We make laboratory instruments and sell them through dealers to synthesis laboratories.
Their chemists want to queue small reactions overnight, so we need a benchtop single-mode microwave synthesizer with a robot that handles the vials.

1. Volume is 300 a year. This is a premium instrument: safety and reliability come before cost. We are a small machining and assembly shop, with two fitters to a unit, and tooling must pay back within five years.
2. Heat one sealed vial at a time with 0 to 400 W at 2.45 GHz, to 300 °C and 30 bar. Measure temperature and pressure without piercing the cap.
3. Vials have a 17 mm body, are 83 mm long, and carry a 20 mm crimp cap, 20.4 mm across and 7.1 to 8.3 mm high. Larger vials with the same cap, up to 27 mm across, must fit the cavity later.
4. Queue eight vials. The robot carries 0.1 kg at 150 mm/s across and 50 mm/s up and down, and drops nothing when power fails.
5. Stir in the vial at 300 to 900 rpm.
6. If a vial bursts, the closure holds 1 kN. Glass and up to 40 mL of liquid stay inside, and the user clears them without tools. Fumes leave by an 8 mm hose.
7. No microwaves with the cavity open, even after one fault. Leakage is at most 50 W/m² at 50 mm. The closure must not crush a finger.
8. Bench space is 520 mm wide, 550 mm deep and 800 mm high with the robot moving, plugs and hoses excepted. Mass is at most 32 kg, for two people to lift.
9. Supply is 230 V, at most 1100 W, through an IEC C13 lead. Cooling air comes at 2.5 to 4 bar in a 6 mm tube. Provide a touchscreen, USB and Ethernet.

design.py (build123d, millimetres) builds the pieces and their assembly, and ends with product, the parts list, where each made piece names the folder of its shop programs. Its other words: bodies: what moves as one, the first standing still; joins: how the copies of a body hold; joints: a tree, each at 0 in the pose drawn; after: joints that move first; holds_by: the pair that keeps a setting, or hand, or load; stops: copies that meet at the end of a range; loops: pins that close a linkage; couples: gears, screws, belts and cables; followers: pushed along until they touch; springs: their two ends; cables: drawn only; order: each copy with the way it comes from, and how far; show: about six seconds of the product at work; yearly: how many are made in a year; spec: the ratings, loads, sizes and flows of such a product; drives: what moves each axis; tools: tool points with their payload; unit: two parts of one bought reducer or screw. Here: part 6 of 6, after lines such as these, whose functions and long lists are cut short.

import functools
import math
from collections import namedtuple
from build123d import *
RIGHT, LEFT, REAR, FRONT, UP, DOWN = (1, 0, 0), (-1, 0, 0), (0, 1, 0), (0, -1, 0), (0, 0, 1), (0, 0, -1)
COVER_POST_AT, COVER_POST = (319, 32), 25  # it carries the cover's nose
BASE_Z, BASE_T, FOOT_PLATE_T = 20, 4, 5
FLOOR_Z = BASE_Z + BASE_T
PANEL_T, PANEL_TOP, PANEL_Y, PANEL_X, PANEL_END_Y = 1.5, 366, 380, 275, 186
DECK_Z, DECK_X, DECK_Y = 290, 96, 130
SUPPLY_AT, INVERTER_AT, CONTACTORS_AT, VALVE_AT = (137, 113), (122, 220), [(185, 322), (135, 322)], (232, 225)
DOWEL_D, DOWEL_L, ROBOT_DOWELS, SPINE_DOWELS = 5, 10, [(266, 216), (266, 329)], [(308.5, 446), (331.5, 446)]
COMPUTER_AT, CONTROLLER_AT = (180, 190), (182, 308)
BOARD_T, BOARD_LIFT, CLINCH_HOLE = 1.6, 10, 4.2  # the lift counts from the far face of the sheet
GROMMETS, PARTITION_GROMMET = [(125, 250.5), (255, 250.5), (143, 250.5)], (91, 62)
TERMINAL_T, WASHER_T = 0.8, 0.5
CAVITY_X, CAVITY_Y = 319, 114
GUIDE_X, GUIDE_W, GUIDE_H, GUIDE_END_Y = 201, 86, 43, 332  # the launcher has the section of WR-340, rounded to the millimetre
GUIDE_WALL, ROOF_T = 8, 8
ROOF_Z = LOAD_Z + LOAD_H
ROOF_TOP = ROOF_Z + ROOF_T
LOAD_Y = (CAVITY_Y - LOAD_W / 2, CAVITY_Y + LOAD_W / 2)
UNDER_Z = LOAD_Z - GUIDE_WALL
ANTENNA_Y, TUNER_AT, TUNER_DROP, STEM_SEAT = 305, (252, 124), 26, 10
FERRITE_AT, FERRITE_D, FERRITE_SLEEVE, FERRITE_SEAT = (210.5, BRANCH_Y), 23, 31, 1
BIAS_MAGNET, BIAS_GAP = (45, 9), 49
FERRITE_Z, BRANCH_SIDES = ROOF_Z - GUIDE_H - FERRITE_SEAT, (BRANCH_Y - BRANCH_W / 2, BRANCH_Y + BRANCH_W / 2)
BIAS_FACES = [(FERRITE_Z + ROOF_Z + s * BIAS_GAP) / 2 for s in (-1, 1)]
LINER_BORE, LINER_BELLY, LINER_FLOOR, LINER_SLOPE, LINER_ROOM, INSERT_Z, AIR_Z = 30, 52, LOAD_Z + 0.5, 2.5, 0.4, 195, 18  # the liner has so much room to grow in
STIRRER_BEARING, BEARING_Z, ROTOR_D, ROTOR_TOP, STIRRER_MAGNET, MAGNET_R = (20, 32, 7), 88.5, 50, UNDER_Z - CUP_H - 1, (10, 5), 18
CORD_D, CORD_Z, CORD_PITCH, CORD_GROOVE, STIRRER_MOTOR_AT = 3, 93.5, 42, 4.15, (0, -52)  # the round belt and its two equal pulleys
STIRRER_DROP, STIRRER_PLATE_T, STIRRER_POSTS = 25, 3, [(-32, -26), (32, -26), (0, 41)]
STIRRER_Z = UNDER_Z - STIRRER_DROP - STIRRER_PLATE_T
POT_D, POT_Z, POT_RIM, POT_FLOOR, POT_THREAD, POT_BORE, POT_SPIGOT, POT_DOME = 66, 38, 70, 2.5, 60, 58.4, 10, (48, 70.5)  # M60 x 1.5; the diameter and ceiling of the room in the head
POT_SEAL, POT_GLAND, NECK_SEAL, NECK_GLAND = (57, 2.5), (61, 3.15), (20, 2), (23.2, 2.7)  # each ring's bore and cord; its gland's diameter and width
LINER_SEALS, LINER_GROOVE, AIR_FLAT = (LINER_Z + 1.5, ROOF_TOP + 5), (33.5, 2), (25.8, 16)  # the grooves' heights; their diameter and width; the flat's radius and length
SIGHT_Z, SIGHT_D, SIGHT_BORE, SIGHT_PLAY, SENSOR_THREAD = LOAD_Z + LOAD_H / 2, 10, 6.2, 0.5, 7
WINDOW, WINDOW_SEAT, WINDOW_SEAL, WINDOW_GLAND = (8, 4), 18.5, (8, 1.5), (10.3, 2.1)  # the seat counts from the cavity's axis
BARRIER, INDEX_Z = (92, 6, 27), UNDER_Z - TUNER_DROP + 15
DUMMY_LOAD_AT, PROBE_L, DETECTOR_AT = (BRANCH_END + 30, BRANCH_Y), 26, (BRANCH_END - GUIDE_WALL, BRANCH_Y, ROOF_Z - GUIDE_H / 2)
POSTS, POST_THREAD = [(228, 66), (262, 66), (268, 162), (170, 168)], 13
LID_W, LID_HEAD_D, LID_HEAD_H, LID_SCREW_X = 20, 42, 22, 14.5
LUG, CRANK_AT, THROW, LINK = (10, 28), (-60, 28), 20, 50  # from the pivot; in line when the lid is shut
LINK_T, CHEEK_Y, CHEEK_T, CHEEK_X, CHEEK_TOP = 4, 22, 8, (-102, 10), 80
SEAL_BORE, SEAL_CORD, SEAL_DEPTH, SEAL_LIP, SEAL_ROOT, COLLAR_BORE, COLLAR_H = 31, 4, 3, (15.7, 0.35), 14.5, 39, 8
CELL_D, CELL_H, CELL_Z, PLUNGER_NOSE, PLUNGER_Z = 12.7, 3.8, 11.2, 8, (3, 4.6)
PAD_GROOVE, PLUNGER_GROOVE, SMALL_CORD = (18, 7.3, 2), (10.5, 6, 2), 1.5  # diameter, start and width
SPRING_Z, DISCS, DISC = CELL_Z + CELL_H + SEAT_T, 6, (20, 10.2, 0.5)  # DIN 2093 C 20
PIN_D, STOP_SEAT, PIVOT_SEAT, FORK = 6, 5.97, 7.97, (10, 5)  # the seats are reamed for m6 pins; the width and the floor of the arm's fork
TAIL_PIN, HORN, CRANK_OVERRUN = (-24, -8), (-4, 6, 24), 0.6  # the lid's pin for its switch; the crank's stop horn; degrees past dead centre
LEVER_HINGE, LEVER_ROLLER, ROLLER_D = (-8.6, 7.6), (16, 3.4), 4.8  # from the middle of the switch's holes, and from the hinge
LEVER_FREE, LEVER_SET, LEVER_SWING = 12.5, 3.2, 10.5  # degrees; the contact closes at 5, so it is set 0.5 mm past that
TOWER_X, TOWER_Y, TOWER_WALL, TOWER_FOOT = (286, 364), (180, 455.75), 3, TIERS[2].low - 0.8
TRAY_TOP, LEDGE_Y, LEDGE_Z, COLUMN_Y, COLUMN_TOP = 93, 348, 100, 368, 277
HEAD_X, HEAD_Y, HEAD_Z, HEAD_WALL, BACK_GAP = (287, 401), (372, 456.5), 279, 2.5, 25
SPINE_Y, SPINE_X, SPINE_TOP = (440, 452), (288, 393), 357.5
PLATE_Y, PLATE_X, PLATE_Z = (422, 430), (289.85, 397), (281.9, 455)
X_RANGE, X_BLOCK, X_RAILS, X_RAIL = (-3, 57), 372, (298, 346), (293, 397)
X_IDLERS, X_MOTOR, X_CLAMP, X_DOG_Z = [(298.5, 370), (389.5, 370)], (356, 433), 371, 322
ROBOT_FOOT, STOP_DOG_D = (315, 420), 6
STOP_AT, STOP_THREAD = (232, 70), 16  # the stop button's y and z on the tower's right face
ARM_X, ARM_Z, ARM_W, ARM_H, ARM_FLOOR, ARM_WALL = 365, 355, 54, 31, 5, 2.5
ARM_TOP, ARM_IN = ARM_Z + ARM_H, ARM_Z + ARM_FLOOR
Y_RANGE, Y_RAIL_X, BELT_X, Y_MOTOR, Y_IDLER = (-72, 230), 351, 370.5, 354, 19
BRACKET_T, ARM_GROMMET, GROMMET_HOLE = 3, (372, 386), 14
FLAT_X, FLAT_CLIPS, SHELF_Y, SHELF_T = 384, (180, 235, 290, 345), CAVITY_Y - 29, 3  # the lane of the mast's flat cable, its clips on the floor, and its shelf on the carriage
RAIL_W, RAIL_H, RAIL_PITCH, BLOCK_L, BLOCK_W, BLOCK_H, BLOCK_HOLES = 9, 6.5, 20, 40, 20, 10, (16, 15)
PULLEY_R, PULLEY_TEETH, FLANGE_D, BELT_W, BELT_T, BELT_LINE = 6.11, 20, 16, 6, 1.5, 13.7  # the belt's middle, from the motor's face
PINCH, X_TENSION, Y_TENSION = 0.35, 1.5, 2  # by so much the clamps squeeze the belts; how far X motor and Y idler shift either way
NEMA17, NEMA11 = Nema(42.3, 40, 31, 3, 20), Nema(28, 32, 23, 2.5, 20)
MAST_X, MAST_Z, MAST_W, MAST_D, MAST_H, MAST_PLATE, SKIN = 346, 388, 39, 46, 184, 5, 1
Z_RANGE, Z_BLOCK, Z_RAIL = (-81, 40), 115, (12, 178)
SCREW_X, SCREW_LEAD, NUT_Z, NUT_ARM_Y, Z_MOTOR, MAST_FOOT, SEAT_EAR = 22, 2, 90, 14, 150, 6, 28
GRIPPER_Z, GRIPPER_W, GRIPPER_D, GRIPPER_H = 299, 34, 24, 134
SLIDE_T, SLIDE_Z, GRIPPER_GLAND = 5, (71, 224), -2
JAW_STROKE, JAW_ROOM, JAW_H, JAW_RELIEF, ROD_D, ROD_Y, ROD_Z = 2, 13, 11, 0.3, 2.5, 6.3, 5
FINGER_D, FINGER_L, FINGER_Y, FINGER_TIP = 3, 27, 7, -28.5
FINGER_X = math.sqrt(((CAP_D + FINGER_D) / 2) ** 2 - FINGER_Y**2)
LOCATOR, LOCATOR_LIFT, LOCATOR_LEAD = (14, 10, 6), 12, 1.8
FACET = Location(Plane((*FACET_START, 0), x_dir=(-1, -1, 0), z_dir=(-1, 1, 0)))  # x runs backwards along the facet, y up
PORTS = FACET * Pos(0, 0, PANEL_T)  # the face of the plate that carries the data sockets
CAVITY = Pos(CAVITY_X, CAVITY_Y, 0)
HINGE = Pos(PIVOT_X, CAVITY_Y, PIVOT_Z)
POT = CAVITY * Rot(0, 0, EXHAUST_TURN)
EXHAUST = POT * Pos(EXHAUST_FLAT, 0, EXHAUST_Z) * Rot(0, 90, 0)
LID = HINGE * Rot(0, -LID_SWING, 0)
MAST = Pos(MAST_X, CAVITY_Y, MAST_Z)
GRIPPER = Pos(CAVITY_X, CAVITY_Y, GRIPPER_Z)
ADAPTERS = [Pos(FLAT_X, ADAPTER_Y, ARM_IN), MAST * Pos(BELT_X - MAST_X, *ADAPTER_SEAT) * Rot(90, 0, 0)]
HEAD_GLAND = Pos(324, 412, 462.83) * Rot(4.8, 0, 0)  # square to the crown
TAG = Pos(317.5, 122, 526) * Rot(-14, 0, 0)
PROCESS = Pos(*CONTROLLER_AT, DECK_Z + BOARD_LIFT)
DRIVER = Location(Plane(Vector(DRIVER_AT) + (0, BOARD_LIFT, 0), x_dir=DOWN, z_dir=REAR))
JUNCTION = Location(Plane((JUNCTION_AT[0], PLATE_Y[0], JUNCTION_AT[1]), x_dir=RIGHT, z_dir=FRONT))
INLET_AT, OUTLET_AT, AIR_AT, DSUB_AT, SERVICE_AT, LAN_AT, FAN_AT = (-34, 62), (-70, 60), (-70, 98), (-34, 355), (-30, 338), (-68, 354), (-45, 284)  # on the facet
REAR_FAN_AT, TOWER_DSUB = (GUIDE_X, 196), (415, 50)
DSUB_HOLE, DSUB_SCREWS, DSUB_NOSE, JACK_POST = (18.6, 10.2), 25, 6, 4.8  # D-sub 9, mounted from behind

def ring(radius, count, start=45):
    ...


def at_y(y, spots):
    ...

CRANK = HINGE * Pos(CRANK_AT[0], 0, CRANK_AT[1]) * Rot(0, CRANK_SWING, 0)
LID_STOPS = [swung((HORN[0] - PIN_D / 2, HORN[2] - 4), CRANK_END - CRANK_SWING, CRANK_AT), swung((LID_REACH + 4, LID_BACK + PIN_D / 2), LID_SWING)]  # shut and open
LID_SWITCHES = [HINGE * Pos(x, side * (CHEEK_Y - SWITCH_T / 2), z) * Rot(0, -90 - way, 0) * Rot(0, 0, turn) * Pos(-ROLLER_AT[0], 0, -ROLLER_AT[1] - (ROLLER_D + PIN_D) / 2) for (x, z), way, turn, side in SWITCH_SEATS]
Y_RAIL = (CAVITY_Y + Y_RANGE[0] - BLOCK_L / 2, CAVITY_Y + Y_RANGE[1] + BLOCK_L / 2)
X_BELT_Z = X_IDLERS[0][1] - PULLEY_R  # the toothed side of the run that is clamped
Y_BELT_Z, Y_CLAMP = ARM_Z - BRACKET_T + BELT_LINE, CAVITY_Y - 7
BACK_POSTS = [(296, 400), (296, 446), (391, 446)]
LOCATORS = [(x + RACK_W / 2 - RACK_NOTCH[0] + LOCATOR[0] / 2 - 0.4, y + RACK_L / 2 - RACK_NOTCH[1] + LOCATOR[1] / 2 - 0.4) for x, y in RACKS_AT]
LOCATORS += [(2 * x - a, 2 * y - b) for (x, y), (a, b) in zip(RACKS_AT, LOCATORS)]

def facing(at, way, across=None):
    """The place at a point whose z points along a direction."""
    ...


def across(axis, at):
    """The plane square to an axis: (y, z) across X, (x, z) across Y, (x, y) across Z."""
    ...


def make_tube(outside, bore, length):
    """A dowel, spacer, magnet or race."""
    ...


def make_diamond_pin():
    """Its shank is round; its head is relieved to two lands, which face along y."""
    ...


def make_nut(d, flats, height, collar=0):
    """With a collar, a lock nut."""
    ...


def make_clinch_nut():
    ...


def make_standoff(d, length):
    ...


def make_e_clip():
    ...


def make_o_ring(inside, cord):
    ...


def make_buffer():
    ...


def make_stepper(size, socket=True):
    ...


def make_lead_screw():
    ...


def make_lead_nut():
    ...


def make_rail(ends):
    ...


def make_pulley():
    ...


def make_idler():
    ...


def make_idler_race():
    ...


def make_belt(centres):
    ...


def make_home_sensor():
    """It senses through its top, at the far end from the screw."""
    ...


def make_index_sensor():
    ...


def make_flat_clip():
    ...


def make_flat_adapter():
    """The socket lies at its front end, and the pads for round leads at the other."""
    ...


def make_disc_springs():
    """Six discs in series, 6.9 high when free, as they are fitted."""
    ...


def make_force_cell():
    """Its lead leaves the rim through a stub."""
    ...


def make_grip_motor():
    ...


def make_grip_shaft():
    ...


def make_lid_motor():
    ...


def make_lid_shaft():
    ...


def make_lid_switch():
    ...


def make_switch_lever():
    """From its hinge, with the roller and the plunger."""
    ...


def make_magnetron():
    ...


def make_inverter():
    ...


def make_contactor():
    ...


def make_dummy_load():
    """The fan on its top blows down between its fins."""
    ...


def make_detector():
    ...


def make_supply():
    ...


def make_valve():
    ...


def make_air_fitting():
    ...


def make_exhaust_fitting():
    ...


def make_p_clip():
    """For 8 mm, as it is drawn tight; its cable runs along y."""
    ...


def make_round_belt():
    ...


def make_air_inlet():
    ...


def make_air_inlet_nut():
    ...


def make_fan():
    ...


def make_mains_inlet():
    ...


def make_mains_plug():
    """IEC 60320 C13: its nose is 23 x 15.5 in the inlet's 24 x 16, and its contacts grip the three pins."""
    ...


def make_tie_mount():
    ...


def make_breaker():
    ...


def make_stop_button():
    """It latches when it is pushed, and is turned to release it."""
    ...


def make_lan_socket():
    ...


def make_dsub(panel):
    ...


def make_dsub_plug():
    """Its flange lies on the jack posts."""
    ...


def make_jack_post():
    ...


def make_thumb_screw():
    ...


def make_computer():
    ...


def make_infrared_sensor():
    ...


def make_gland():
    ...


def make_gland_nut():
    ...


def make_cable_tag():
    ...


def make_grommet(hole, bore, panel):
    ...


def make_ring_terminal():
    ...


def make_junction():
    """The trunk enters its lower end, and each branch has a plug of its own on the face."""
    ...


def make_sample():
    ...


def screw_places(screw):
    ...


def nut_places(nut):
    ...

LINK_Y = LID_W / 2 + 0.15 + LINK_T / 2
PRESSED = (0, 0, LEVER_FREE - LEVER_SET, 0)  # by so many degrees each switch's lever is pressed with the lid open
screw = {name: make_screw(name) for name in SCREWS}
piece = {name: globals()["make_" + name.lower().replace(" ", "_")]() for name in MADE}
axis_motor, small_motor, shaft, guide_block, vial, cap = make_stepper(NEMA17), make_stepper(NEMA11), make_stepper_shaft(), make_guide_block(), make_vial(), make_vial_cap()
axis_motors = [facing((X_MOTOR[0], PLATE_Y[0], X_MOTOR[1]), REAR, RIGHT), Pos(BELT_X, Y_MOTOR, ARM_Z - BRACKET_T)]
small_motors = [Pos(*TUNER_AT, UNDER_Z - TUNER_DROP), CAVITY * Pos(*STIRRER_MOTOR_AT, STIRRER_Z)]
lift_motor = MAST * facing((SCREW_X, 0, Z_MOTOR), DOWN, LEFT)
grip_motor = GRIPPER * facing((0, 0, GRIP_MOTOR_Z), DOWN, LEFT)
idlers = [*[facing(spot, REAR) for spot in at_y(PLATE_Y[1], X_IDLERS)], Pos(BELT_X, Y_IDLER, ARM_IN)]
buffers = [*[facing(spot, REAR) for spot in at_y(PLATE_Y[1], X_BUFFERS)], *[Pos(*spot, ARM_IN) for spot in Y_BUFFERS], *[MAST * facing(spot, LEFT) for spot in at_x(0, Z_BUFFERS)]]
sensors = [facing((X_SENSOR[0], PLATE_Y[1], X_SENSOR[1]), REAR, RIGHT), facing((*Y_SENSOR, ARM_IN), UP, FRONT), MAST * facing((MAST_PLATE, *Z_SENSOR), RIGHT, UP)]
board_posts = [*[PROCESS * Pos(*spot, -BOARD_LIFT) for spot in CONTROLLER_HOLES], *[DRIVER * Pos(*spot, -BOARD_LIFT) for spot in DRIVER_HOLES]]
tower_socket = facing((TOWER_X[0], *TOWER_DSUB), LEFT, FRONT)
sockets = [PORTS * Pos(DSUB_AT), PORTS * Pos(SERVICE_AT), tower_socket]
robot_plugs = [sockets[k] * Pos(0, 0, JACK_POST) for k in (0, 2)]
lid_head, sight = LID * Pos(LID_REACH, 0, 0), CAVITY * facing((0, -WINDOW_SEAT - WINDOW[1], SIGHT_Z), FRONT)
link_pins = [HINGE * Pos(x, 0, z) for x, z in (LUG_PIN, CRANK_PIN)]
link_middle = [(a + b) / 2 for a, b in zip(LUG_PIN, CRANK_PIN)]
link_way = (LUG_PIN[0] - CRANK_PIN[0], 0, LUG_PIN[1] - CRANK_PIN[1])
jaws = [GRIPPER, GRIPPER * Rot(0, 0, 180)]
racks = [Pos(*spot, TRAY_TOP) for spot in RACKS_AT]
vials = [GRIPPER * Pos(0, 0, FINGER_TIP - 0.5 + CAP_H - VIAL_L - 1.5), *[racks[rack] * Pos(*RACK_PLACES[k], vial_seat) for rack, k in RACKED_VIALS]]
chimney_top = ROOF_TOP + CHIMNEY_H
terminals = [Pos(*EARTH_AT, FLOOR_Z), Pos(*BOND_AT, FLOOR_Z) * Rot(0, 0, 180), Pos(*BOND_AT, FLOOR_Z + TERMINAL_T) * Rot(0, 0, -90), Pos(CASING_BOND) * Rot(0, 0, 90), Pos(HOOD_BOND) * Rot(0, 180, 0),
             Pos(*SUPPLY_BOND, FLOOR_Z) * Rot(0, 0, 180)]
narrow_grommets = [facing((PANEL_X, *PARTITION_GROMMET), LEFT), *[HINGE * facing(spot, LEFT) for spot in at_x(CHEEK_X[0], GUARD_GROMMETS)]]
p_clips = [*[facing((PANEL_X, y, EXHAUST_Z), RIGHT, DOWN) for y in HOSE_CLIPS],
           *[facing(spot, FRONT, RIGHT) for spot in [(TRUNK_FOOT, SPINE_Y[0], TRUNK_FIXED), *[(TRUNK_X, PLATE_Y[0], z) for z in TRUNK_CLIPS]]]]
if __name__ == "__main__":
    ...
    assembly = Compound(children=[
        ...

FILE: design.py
        Pos(*ROBOT_FOOT, BASE_Z - FOOT_PLATE_T - 3) * make_nut(6, 10, 3),  # Thin nut-1
        Pos(*SUPPLY_AT, FLOOR_Z) * make_supply(),  # Power supply-1
        Pos(*INVERTER_AT, FLOOR_Z) * make_inverter(),  # Inverter-1
        *[Pos(*spot, FLOOR_Z) * make_contactor() for spot in CONTACTORS_AT],  # Contactor
        Pos(*VALVE_AT, FLOOR_Z) * make_valve(),  # Air valve-1
        *[place * make_ring_terminal() for place in terminals],  # Earth terminal
        *[terminals[k] * Pos(0, 0, TERMINAL_T) * make_tube(8, 4.3, WASHER_T) for k in (0, 2, 3, 4, 5)],  # Lock washer
        piece["Partition"],  # Partition-1
        piece["Rear panel"],  # Rear panel-1
        *[place * make_fan() for place in (FACET * Pos(*FAN_AT, -PANEL_T), facing((REAR_FAN_AT[0], PANEL_Y - PANEL_T, REAR_FAN_AT[1]), REAR, RIGHT))],  # Fan
        piece["Fan duct"],  # Fan duct-1
        piece["Duct floor"],  # Duct floor-1
        PORTS * piece["Port plate"],  # Port plate-1
        FACET * Pos(INLET_AT) * make_mains_inlet(),  # Mains inlet-1
        FACET * Pos(INLET_AT) * make_mains_plug(),  # Mains plug-1
        FACET * Pos(OUTLET_AT) * make_breaker(),  # Breaker-1
        PORTS * Pos(LAN_AT) * make_lan_socket(),  # Network socket-1
        FACET * Pos(AIR_AT) * make_air_inlet(),  # Air inlet-1
        FACET * Pos(*AIR_AT, -PANEL_T) * make_air_inlet_nut(),  # Air inlet nut-1
        *[place * make_dsub(PANEL_T) for place in sockets[:2]],  # Panel socket
        *[place * Pos(spot) * make_jack_post() for place in sockets for spot in ring(DSUB_SCREWS / 2, 2, 0)],  # Jack post
        *[place * make_dsub_plug() for place in robot_plugs],  # Robot plug
        *[place * Pos(*spot, 14) * make_thumb_screw() for place in robot_plugs for spot in ring(DSUB_SCREWS / 2, 2, 0)],  # Thumb screw
        piece["Board deck"],  # Board deck-1
        *[Pos(*spot, DECK_Z) * make_grommet(GROMMET_HOLE, 11, PANEL_T) for spot in GROMMETS],  # Grommet
        *[place * make_grommet(GROMMET_HOLE, 8, PANEL_T) for place in narrow_grommets],  # Narrow grommet
        Pos(*COMPUTER_AT, DECK_Z + PANEL_T) * make_computer(),  # Computer-1
        PROCESS * piece["Process board"],  # Process board-1
        *[place * make_tube(CLINCH_HOLE, 3, BOARD_LIFT) for place in board_posts],  # Board standoff
        *[Pos(*spot, FLOOR_Z) * piece["Post"] for spot in POSTS],  # Post
        piece["Applicator"],  # Applicator-1
        piece["Waveguide"],  # Waveguide-1
        piece["Applicator roof"],  # Applicator roof-1
        piece["Guide barrier"],  # Guide barrier-1
        Pos(*DUMMY_LOAD_AT, ROOF_TOP) * make_dummy_load(),  # Dummy load-1
        facing(DETECTOR_AT, LEFT) * make_detector(),  # Detector-1
        Pos(*FERRITE_AT, FERRITE_Z) * piece["Ferrite sleeve"],  # Ferrite sleeve-1
        Pos(*FERRITE_AT, FERRITE_Z) * make_tube(FERRITE_D, 0, ROOF_Z - FERRITE_Z - 0.1),  # Ferrite post-1
        *[facing((*FERRITE_AT, z), way) * make_tube(BIAS_MAGNET[0], 0, BIAS_MAGNET[1]) for z, way in zip(BIAS_FACES, (DOWN, UP))],  # Bias magnet
        Pos(*COVER_POST_AT, ROOF_TOP) * make_standoff(3, COVER_POST),  # Cover post-1

        Pos(GUIDE_X, ANTENNA_Y, ROOF_TOP) * make_magnetron(),  # Magnetron-1
        facing((CAVITY_X, LOAD_Y[0] - GUIDE_WALL, SIGHT_Z), FRONT) * make_infrared_sensor(),  # Infrared sensor-1
        sight * piece["Sight tube"],  # Sight tube-1
        sight * Pos(0, 0, -WINDOW[1]) * make_tube(WINDOW[0], 0, WINDOW[1]),  # Window-1
        sight * Pos(0, 0, -WINDOW_GLAND[1] / 2) * make_o_ring(*WINDOW_SEAL),  # Window seal-1
        *[place * Rot(0, 0, turn) * small_motor for place, turn in zip(small_motors, (0, -90))],  # Small motor
        *[place * shaft for place in small_motors],  # Small motor shaft
        small_motors[0] * piece["Tuner housing"],  # Tuner housing-1
        facing((TUNER_AT[0] - 10.6, TUNER_AT[1], INDEX_Z), LEFT) * make_index_sensor(),  # Index sensor-1
        facing((TUNER_AT[0] - 20, TUNER_AT[1], INDEX_Z), LEFT) * make_nut(5, 8, 2.7),  # Sensor nut-1
        small_motors[0] * Pos(0, 0, NEMA11.shaft - STEM_SEAT) * piece["Tuner stem"],  # Tuner stem-1
        Pos(*TUNER_AT, SIGHT_Z) * piece["Deflector"],  # Deflector-1
        CAVITY * piece["Containment cup"],  # Containment cup-1
        POT * piece["Pot head"],  # Pot head-1
        CAVITY * piece["Catch pot"],  # Catch pot-1
        CAVITY * Pos(0, 0, POT_RIM - POT_GLAND[1] / 2) * make_o_ring(*POT_SEAL),  # Pot seal-1
        CAVITY * Pos(0, 0, STIRRER_Z - NECK_GLAND[1] / 2) * make_o_ring(*NECK_SEAL),  # Neck seal-1
        EXHAUST * make_exhaust_fitting(),  # Exhaust fitting-1
        *[place * make_p_clip() for place in p_clips],  # P clip
        *[CAVITY * facing((*spot, UNDER_Z), DOWN) * make_standoff(4, STIRRER_DROP) for spot in STIRRER_POSTS],  # Stirrer post
        CAVITY * piece["Stirrer plate"],  # Stirrer plate-1
        CAVITY * piece["Stirrer rotor"],  # Stirrer rotor-1
        CAVITY * Pos(0, 0, BEARING_Z) * make_tube(23.8, STIRRER_BEARING[0], STIRRER_BEARING[2]),  # Bearing inner ring-1
        CAVITY * Pos(0, 0, BEARING_Z) * make_tube(STIRRER_BEARING[1], 24.3, STIRRER_BEARING[2]),  # Bearing outer ring-1
        *[CAVITY * facing((*spot, ROTOR_TOP), DOWN) * make_tube(STIRRER_MAGNET[0], 0, STIRRER_MAGNET[1]) for spot in ring(MAGNET_R, 2, 90)],  # Stirrer magnet
        CAVITY * Pos(STIRRER_MOTOR_AT) * piece["Stirrer pulley"],  # Stirrer pulley-1
        CAVITY * Pos(0, 0, CORD_Z) * make_round_belt(),  # Stirrer belt-1
        CAVITY * piece["Liner"],  # Liner-1
        *[CAVITY * Pos(0, 0, z + LINER_GROOVE[1] / 2) * make_o_ring(LINER_GROOVE[0], SMALL_CORD) for z in LINER_SEALS],  # Liner seal
        CAVITY * Pos(0, 0, ROOF_TOP) * piece["Chimney"],  # Chimney-1
        CAVITY * facing((0, AIR_FLAT[0], ROOF_TOP + AIR_Z), REAR) * make_air_fitting(),  # Air fitting-1
        CAVITY * Pos(0, 0, chimney_top) * piece["Mouth ring"],  # Mouth ring-1
        CAVITY * Pos(0, 0, INSERT_Z) * piece["Cavity insert"],  # Cavity insert-1
        *[HINGE * Pos(0, s * (CHEEK_Y + CHEEK_T / 2), 0) * piece["Lid cheek"] for s in (-1, 1)],  # Lid cheek
        HINGE * piece["Lid guard"],  # Lid guard-1
        HINGE * piece["Guard strip"],  # Guard strip-1
        *[HINGE * facing((x, s * CHEEK_Y, z), (0, s, 0)) * piece["Lid bush"] for s in (-1, 1) for x, z in ((0, 0), CRANK_AT)],  # Lid bush
        *[place * make_lid_switch() for place in LID_SWITCHES],  # Lid switch
        *[place * Pos(LEVER_HINGE[0], 0, LEVER_HINGE[1]) * Rot(0, pressed - LEVER_FREE, 0) * make_switch_lever() for place, pressed in zip(LID_SWITCHES, PRESSED)],  # Switch lever
        *[HINGE * facing(spot, REAR) * make_tube(PIN_D, 0, 55) for spot in at_y(-27.5, LID_STOPS)],  # Stop pin
        HINGE * facing((CRANK_AT[0], CHEEK_Y + CHEEK_T, CRANK_AT[1]), FRONT, RIGHT) * make_lid_motor(),  # Lid motor-1
        CRANK * make_lid_shaft(),  # Lid motor shaft-1
        CRANK * piece["Crank"],  # Crank-1
        *[HINGE * facing((link_middle[0], s * LINK_Y, link_middle[1]), REAR, link_way) * piece["Lid link"] for s in (-1, 1)],  # Lid link
        *[place * facing((0, 0, 0), REAR) * piece["Link pin"] for place in link_pins],  # Link pin
        *[place * facing((0, s * (LID_W / 2 + LINK_T + 0.4), 0), (0, s, 0), RIGHT) * make_e_clip() for place in link_pins for s in (-1, 1)],  # E clip
        LID * facing((0, -27.5, 0), REAR) * make_tube(8, 0, 55),  # Lid pivot-1
        LID * piece["Lid arm"],  # Lid arm-1
        LID * facing((TAIL_PIN[0], 1 - CHEEK_Y, TAIL_PIN[1]), REAR) * make_tube(PIN_D, 0, 16),  # Tail pin-1
        lid_head * piece["Lid head"],  # Lid head-1
        lid_head * Pos(0, 0, LID_HEAD_H) * piece["Lid shim"],  # Lid shim-1
        lid_head * piece["Seal collar"],  # Seal collar-1
        lid_head * Pos(0, 0, SEAL_DEPTH - SEAL_CORD / 2) * make_o_ring(SEAL_BORE, SEAL_CORD),  # Lid seal-1
        lid_head * piece["Cap pad"],  # Cap pad-1
        lid_head * Pos(0, 0, PAD_GROOVE[1] + PAD_GROOVE[2] / 2) * make_o_ring(PAD_GROOVE[0], SMALL_CORD),  # Pad seal-1
        lid_head * piece["Lid plunger"],  # Lid plunger-1
        lid_head * Pos(0, 0, PLUNGER_GROOVE[1] + PLUNGER_GROOVE[2] / 2) * make_o_ring(PLUNGER_GROOVE[0], SMALL_CORD),  # Plunger seal-1
        lid_head * Pos(0, 0, CELL_Z) * make_force_cell(),  # Force cell-1
        lid_head * piece["Spring seat"],  # Spring seat-1
        lid_head * Pos(0, 0, SPRING_Z) * make_disc_springs(),  # Disc springs-1
        piece["Robot foot plate"],  # Robot foot plate-1
        *[Pos(*spot, FLOOR_Z - DOWEL_L) * make_tube(DOWEL_D, 0, DOWEL_L) for spot in ROBOT_DOWELS + SPINE_DOWELS[:1]],  # Dowel
        Pos(*SPINE_DOWELS[1], FLOOR_Z - DOWEL_L) * make_diamond_pin(),  # Diamond pin-1
        piece["Spine"],  # Spine-1
        facing((X_BLOCK, SPINE_Y[1], X_DOG_Z), FRONT) * make_tube(STOP_DOG_D, 0, 20),  # Stop dog-1
        piece["Tower side plate"],  # Tower side plate-1
        tower_socket * make_dsub(2),  # Tower socket-1
        DRIVER * piece["Driver board"],  # Driver board-1
        piece["Tower cover"],  # Tower cover-1
        facing((TOWER_X[1], *STOP_AT), RIGHT) * make_stop_button(),  # Stop button-1
        facing((TOWER_X[1] - TOWER_WALL, *STOP_AT), LEFT) * make_nut(STOP_THREAD, 19, 3),  # Stop button nut-1
        *[Pos(*spot, BASE_Z) * make_standoff(3, 70) for spot in LOCATORS],  # Tray standoff
        *[Pos(*spot, TRAY_TOP) * piece["Locator foot"] for spot in LOCATORS],  # Locator foot
        *[Pos(*spot, TRAY_TOP + LOCATOR_LIFT) * piece["Rack locator"] for spot in LOCATORS],  # Rack locator
        *[place * piece["Rack"] for place in racks],  # Rack
        *[place * piece["Rack top"] for place in racks],  # Rack top
        *[place * vial for place in vials],  # Vial
        *[place * cap for place in vials],  # Vial cap
        vials[0] * make_sample(),  # Sample-1
        *[facing((X_BLOCK, PLATE_Y[1], z), REAR, RIGHT) * guide_block for z in X_RAILS],  # X block
        *[facing((sum(X_RAIL) / 2, PLATE_Y[1], z), REAR, RIGHT) * make_rail(X_RAIL) for z in X_RAILS],  # X rail
        piece["Belt anvil"],  # Belt anvil-1
        Pos(X_CLAMP, PLATE_Y[0] + BELT_LINE, X_BELT_Z - PINCH) * piece["Belt clamp"],  # Belt clamp-1
        facing((BELT_X + PULLEY_R + BELT_T - PINCH, Y_CLAMP, Y_BELT_Z), RIGHT, REAR) * piece["Belt clamp"],  # Belt clamp-2
        piece["X plate"],  # X plate-1
        *[place * Rot(0, 0, turn) * axis_motor for place, turn in zip(axis_motors, (-90, 180))],  # Axis motor
        *[place * shaft for place in axis_motors],  # Axis motor shaft
        *[place * Pos(0, 0, BELT_LINE - 11.5) * make_pulley() for place in axis_motors],  # Pulley
        *[place * make_idler() for place in idlers],  # Idler
        *[place * make_idler_race() for place in idlers],  # Idler race
        Location(across("Y", PLATE_Y[0] + BELT_LINE)) * make_belt([*X_IDLERS, X_MOTOR]),  # X belt-1
        Pos(0, 0, Y_BELT_Z) * make_belt([(BELT_X, Y_IDLER), (BELT_X, Y_MOTOR)]),  # Y belt-1
        *[place * make_buffer() for place in buffers],  # Buffer
        *[place * make_home_sensor() for place in sensors],  # Home sensor
        *[facing(spot, REAR, RIGHT) * make_standoff(3, BACK_GAP) for spot in at_y(PLATE_Y[1], BACK_POSTS)],  # Back standoff
        piece["Head cover"],  # Head cover-1
        piece["Head back plate"],  # Head back plate-1
        *[place * make_gland() for place in (HEAD_GLAND, GRIPPER * Pos(GRIPPER_GLAND, 0, GRIPPER_H))],  # Spiral gland
        HEAD_GLAND * Pos(0, 0, -HEAD_WALL - 0.04) * make_gland_nut(),  # Gland nut-1
        TAG * make_cable_tag(),  # Cable tag-1
        JUNCTION * make_junction(),  # Junction-1
        piece["Arm bracket"],  # Arm bracket-1
        piece["Arm"],  # Arm-1
        Pos(*ARM_GROMMET, ARM_Z - BRACKET_T) * make_grommet(GROMMET_HOLE, 11, BRACKET_T + ARM_FLOOR),  # Arm grommet-1
        piece["Root block"],  # Root block-1
        piece["Arm strip"],  # Arm strip-1
        piece["End cap"],  # End cap-1
        facing((Y_RAIL_X, sum(Y_RAIL) / 2, ARM_IN), UP, REAR) * make_rail(Y_RAIL),  # Y rail-1
        facing((Y_RAIL_X, CAVITY_Y, ARM_IN), UP, REAR) * guide_block,  # Y block-1
        piece["Y carriage"],  # Y carriage-1
        *[Pos(spot) * make_flat_clip() for spot in [*[(FLAT_X, y, ARM_IN) for y in FLAT_CLIPS], (FLAT_X, SHELF_Y + 6, ARM_IN + BLOCK_H + 11)]],  # Flat clip
        *[place * make_flat_adapter() for place in ADAPTERS],  # Flat adapter
        MAST * piece["Mast foot"],  # Mast foot-1
        MAST * piece["Mast plate"],  # Mast plate-1
        MAST * piece["Mast cover"],  # Mast cover-1
        MAST * piece["Z motor seat"],  # Z motor seat-1
        lift_motor * make_stepper(NEMA11, False),  # Lift motor-1
        lift_motor * make_lead_screw(),  # Lead screw-1
        MAST * Pos(SCREW_X, 0, NUT_Z) * make_lead_nut(),  # Lead nut-1
        MAST * piece["Nut arm"],  # Nut arm-1
        MAST * facing((0, 0, sum(Z_RAIL) / 2), LEFT, UP) * make_rail(Z_RAIL),  # Z rail-1
        MAST * facing((0, 0, Z_BLOCK), LEFT, UP) * guide_block,  # Z block-1
        GRIPPER * piece["Slide plate"],  # Slide plate-1
        GRIPPER * piece["Gripper frame"],  # Gripper frame-1
        GRIPPER * piece["Gripper cover"],  # Gripper cover-1
        grip_motor * make_grip_motor(),  # Grip motor-1
        grip_motor * make_grip_shaft(),  # Grip motor shaft-1
        GRIPPER * Pos(0, 0, JAW_H - 4) * piece["Pinion"],  # Pinion-1
        *[GRIPPER * facing((0.5 + SKIN - GRIPPER_W / 2, s * ROD_Y, ROD_Z), RIGHT) * make_tube(ROD_D, 0, 32) for s in (-1, 1)],  # Jaw rod
        *[place * piece["Jaw"] for place in jaws],  # Jaw
        *[place * Pos(-FINGER_X, s * FINGER_Y, FINGER_TIP) * piece["Finger"] for place in jaws for s in (-1, 1)],  # Finger
        *[place * make_clinch_nut() for place in nut_places("Clinch nut")],  # Clinch nut
        *[place * make_tie_mount() for place in nut_places("Tie mount")],  # Tie mount
        *[place * make_nut(3, 5.5, 2.4, 1.6) for place in nut_places("Lock nut M3")],  # Lock nut M3
        *[place * make_nut(4, 7, 3.2, 1.8) for place in nut_places("Lock nut M4")],  # Lock nut M4
        *[place * make_nut(2, 4, 1.6) for place in nut_places("Switch nut")],  # Switch nut
        *[place * screw["Button screw M3x12"] for place in screw_places("Button screw M3x12")],  # Button screw M3x12
        *[place * screw["Button screw M3x20"] for place in screw_places("Button screw M3x20")],  # Button screw M3x20
        *[place * screw["Button screw M3x3"] for place in screw_places("Button screw M3x3")],  # Button screw M3x3
        *[place * screw["Button screw M4x10"] for place in screw_places("Button screw M4x10")],  # Button screw M4x10
        *[place * screw["Button screw M4x12"] for place in screw_places("Button screw M4x12")],  # Button screw M4x12
        *[place * screw["Button screw M4x16"] for place in screw_places("Button screw M4x16")],  # Button screw M4x16
        *[place * screw["Button screw M4x6"] for place in screw_places("Button screw M4x6")],  # Button screw M4x6
        *[place * screw["Button screw M4x8"] for place in screw_places("Button screw M4x8")],  # Button screw M4x8
        *[place * screw["Cap screw M1.6x4"] for place in screw_places("Cap screw M1.6x4")],  # Cap screw M1.6x4
        *[place * screw["Cap screw M2.5x10"] for place in screw_places("Cap screw M2.5x10")],  # Cap screw M2.5x10
        *[place * screw["Cap screw M2.5x35"] for place in screw_places("Cap screw M2.5x35")],  # Cap screw M2.5x35
        *[place * screw["Cap screw M2.5x6"] for place in screw_places("Cap screw M2.5x6")],  # Cap screw M2.5x6
        *[place * screw["Cap screw M2x18"] for place in screw_places("Cap screw M2x18")],  # Cap screw M2x18
        *[place * screw["Cap screw M2x5"] for place in screw_places("Cap screw M2x5")],  # Cap screw M2x5
        *[place * screw["Cap screw M3x10"] for place in screw_places("Cap screw M3x10")],  # Cap screw M3x10
        *[place * screw["Cap screw M3x12"] for place in screw_places("Cap screw M3x12")],  # Cap screw M3x12
        *[place * screw["Cap screw M3x16"] for place in screw_places("Cap screw M3x16")],  # Cap screw M3x16
        *[place * screw["Cap screw M3x20"] for place in screw_places("Cap screw M3x20")],  # Cap screw M3x20
        *[place * screw["Cap screw M3x25"] for place in screw_places("Cap screw M3x25")],  # Cap screw M3x25
        *[place * screw["Cap screw M3x6"] for place in screw_places("Cap screw M3x6")],  # Cap screw M3x6
        *[place * screw["Cap screw M3x8"] for place in screw_places("Cap screw M3x8")],  # Cap screw M3x8
        *[place * screw["Cap screw M4x10"] for place in screw_places("Cap screw M4x10")],  # Cap screw M4x10
        *[place * screw["Cap screw M4x12"] for place in screw_places("Cap screw M4x12")],  # Cap screw M4x12
        *[place * screw["Cap screw M4x16"] for place in screw_places("Cap screw M4x16")],  # Cap screw M4x16
        *[place * screw["Cap screw M4x20"] for place in screw_places("Cap screw M4x20")],  # Cap screw M4x20
        *[place * screw["Cap screw M4x6"] for place in screw_places("Cap screw M4x6")],  # Cap screw M4x6
        *[place * screw["Countersunk screw M3x10"] for place in screw_places("Countersunk screw M3x10")],  # Countersunk screw M3x10
        *[place * screw["Countersunk screw M3x12"] for place in screw_places("Countersunk screw M3x12")],  # Countersunk screw M3x12
        *[place * screw["Countersunk screw M3x6"] for place in screw_places("Countersunk screw M3x6")],  # Countersunk screw M3x6
        *[place * screw["Countersunk screw M3x8"] for place in screw_places("Countersunk screw M3x8")],  # Countersunk screw M3x8
        *[place * screw["Countersunk screw M4x16"] for place in screw_places("Countersunk screw M4x16")],  # Countersunk screw M4x16
        *[place * screw["Countersunk screw M4x20"] for place in screw_places("Countersunk screw M4x20")],  # Countersunk screw M4x20
        *[place * screw["Pan screw M3x10"] for place in screw_places("Pan screw M3x10")],  # Pan screw M3x10
        *[place * screw["Pan screw M3x5"] for place in screw_places("Pan screw M3x5")],  # Pan screw M3x5
        *[place * screw["Pan screw M3x6"] for place in screw_places("Pan screw M3x6")],  # Pan screw M3x6
        *[place * screw["Pan screw M3x8"] for place in screw_places("Pan screw M3x8")],  # Pan screw M3x8
        *[place * screw["Set screw M3x4"] for place in screw_places("Set screw M3x4")],  # Set screw M3x4
        *[place * screw["Set screw M3x6"] for place in screw_places("Set screw M3x6")],  # Set screw M3x6
        *[place * screw["Set screw M4x5"] for place in screw_places("Set screw M4x5")],  # Set screw M4x5
        *[place * screw["Set screw M4x8"] for place in screw_places("Set screw M4x8")],  # Set screw M4x8
        *[place * screw["Tapping screw 2.9x13"] for place in screw_places("Tapping screw 2.9x13")],  # Tapping screw 2.9x13
    ])
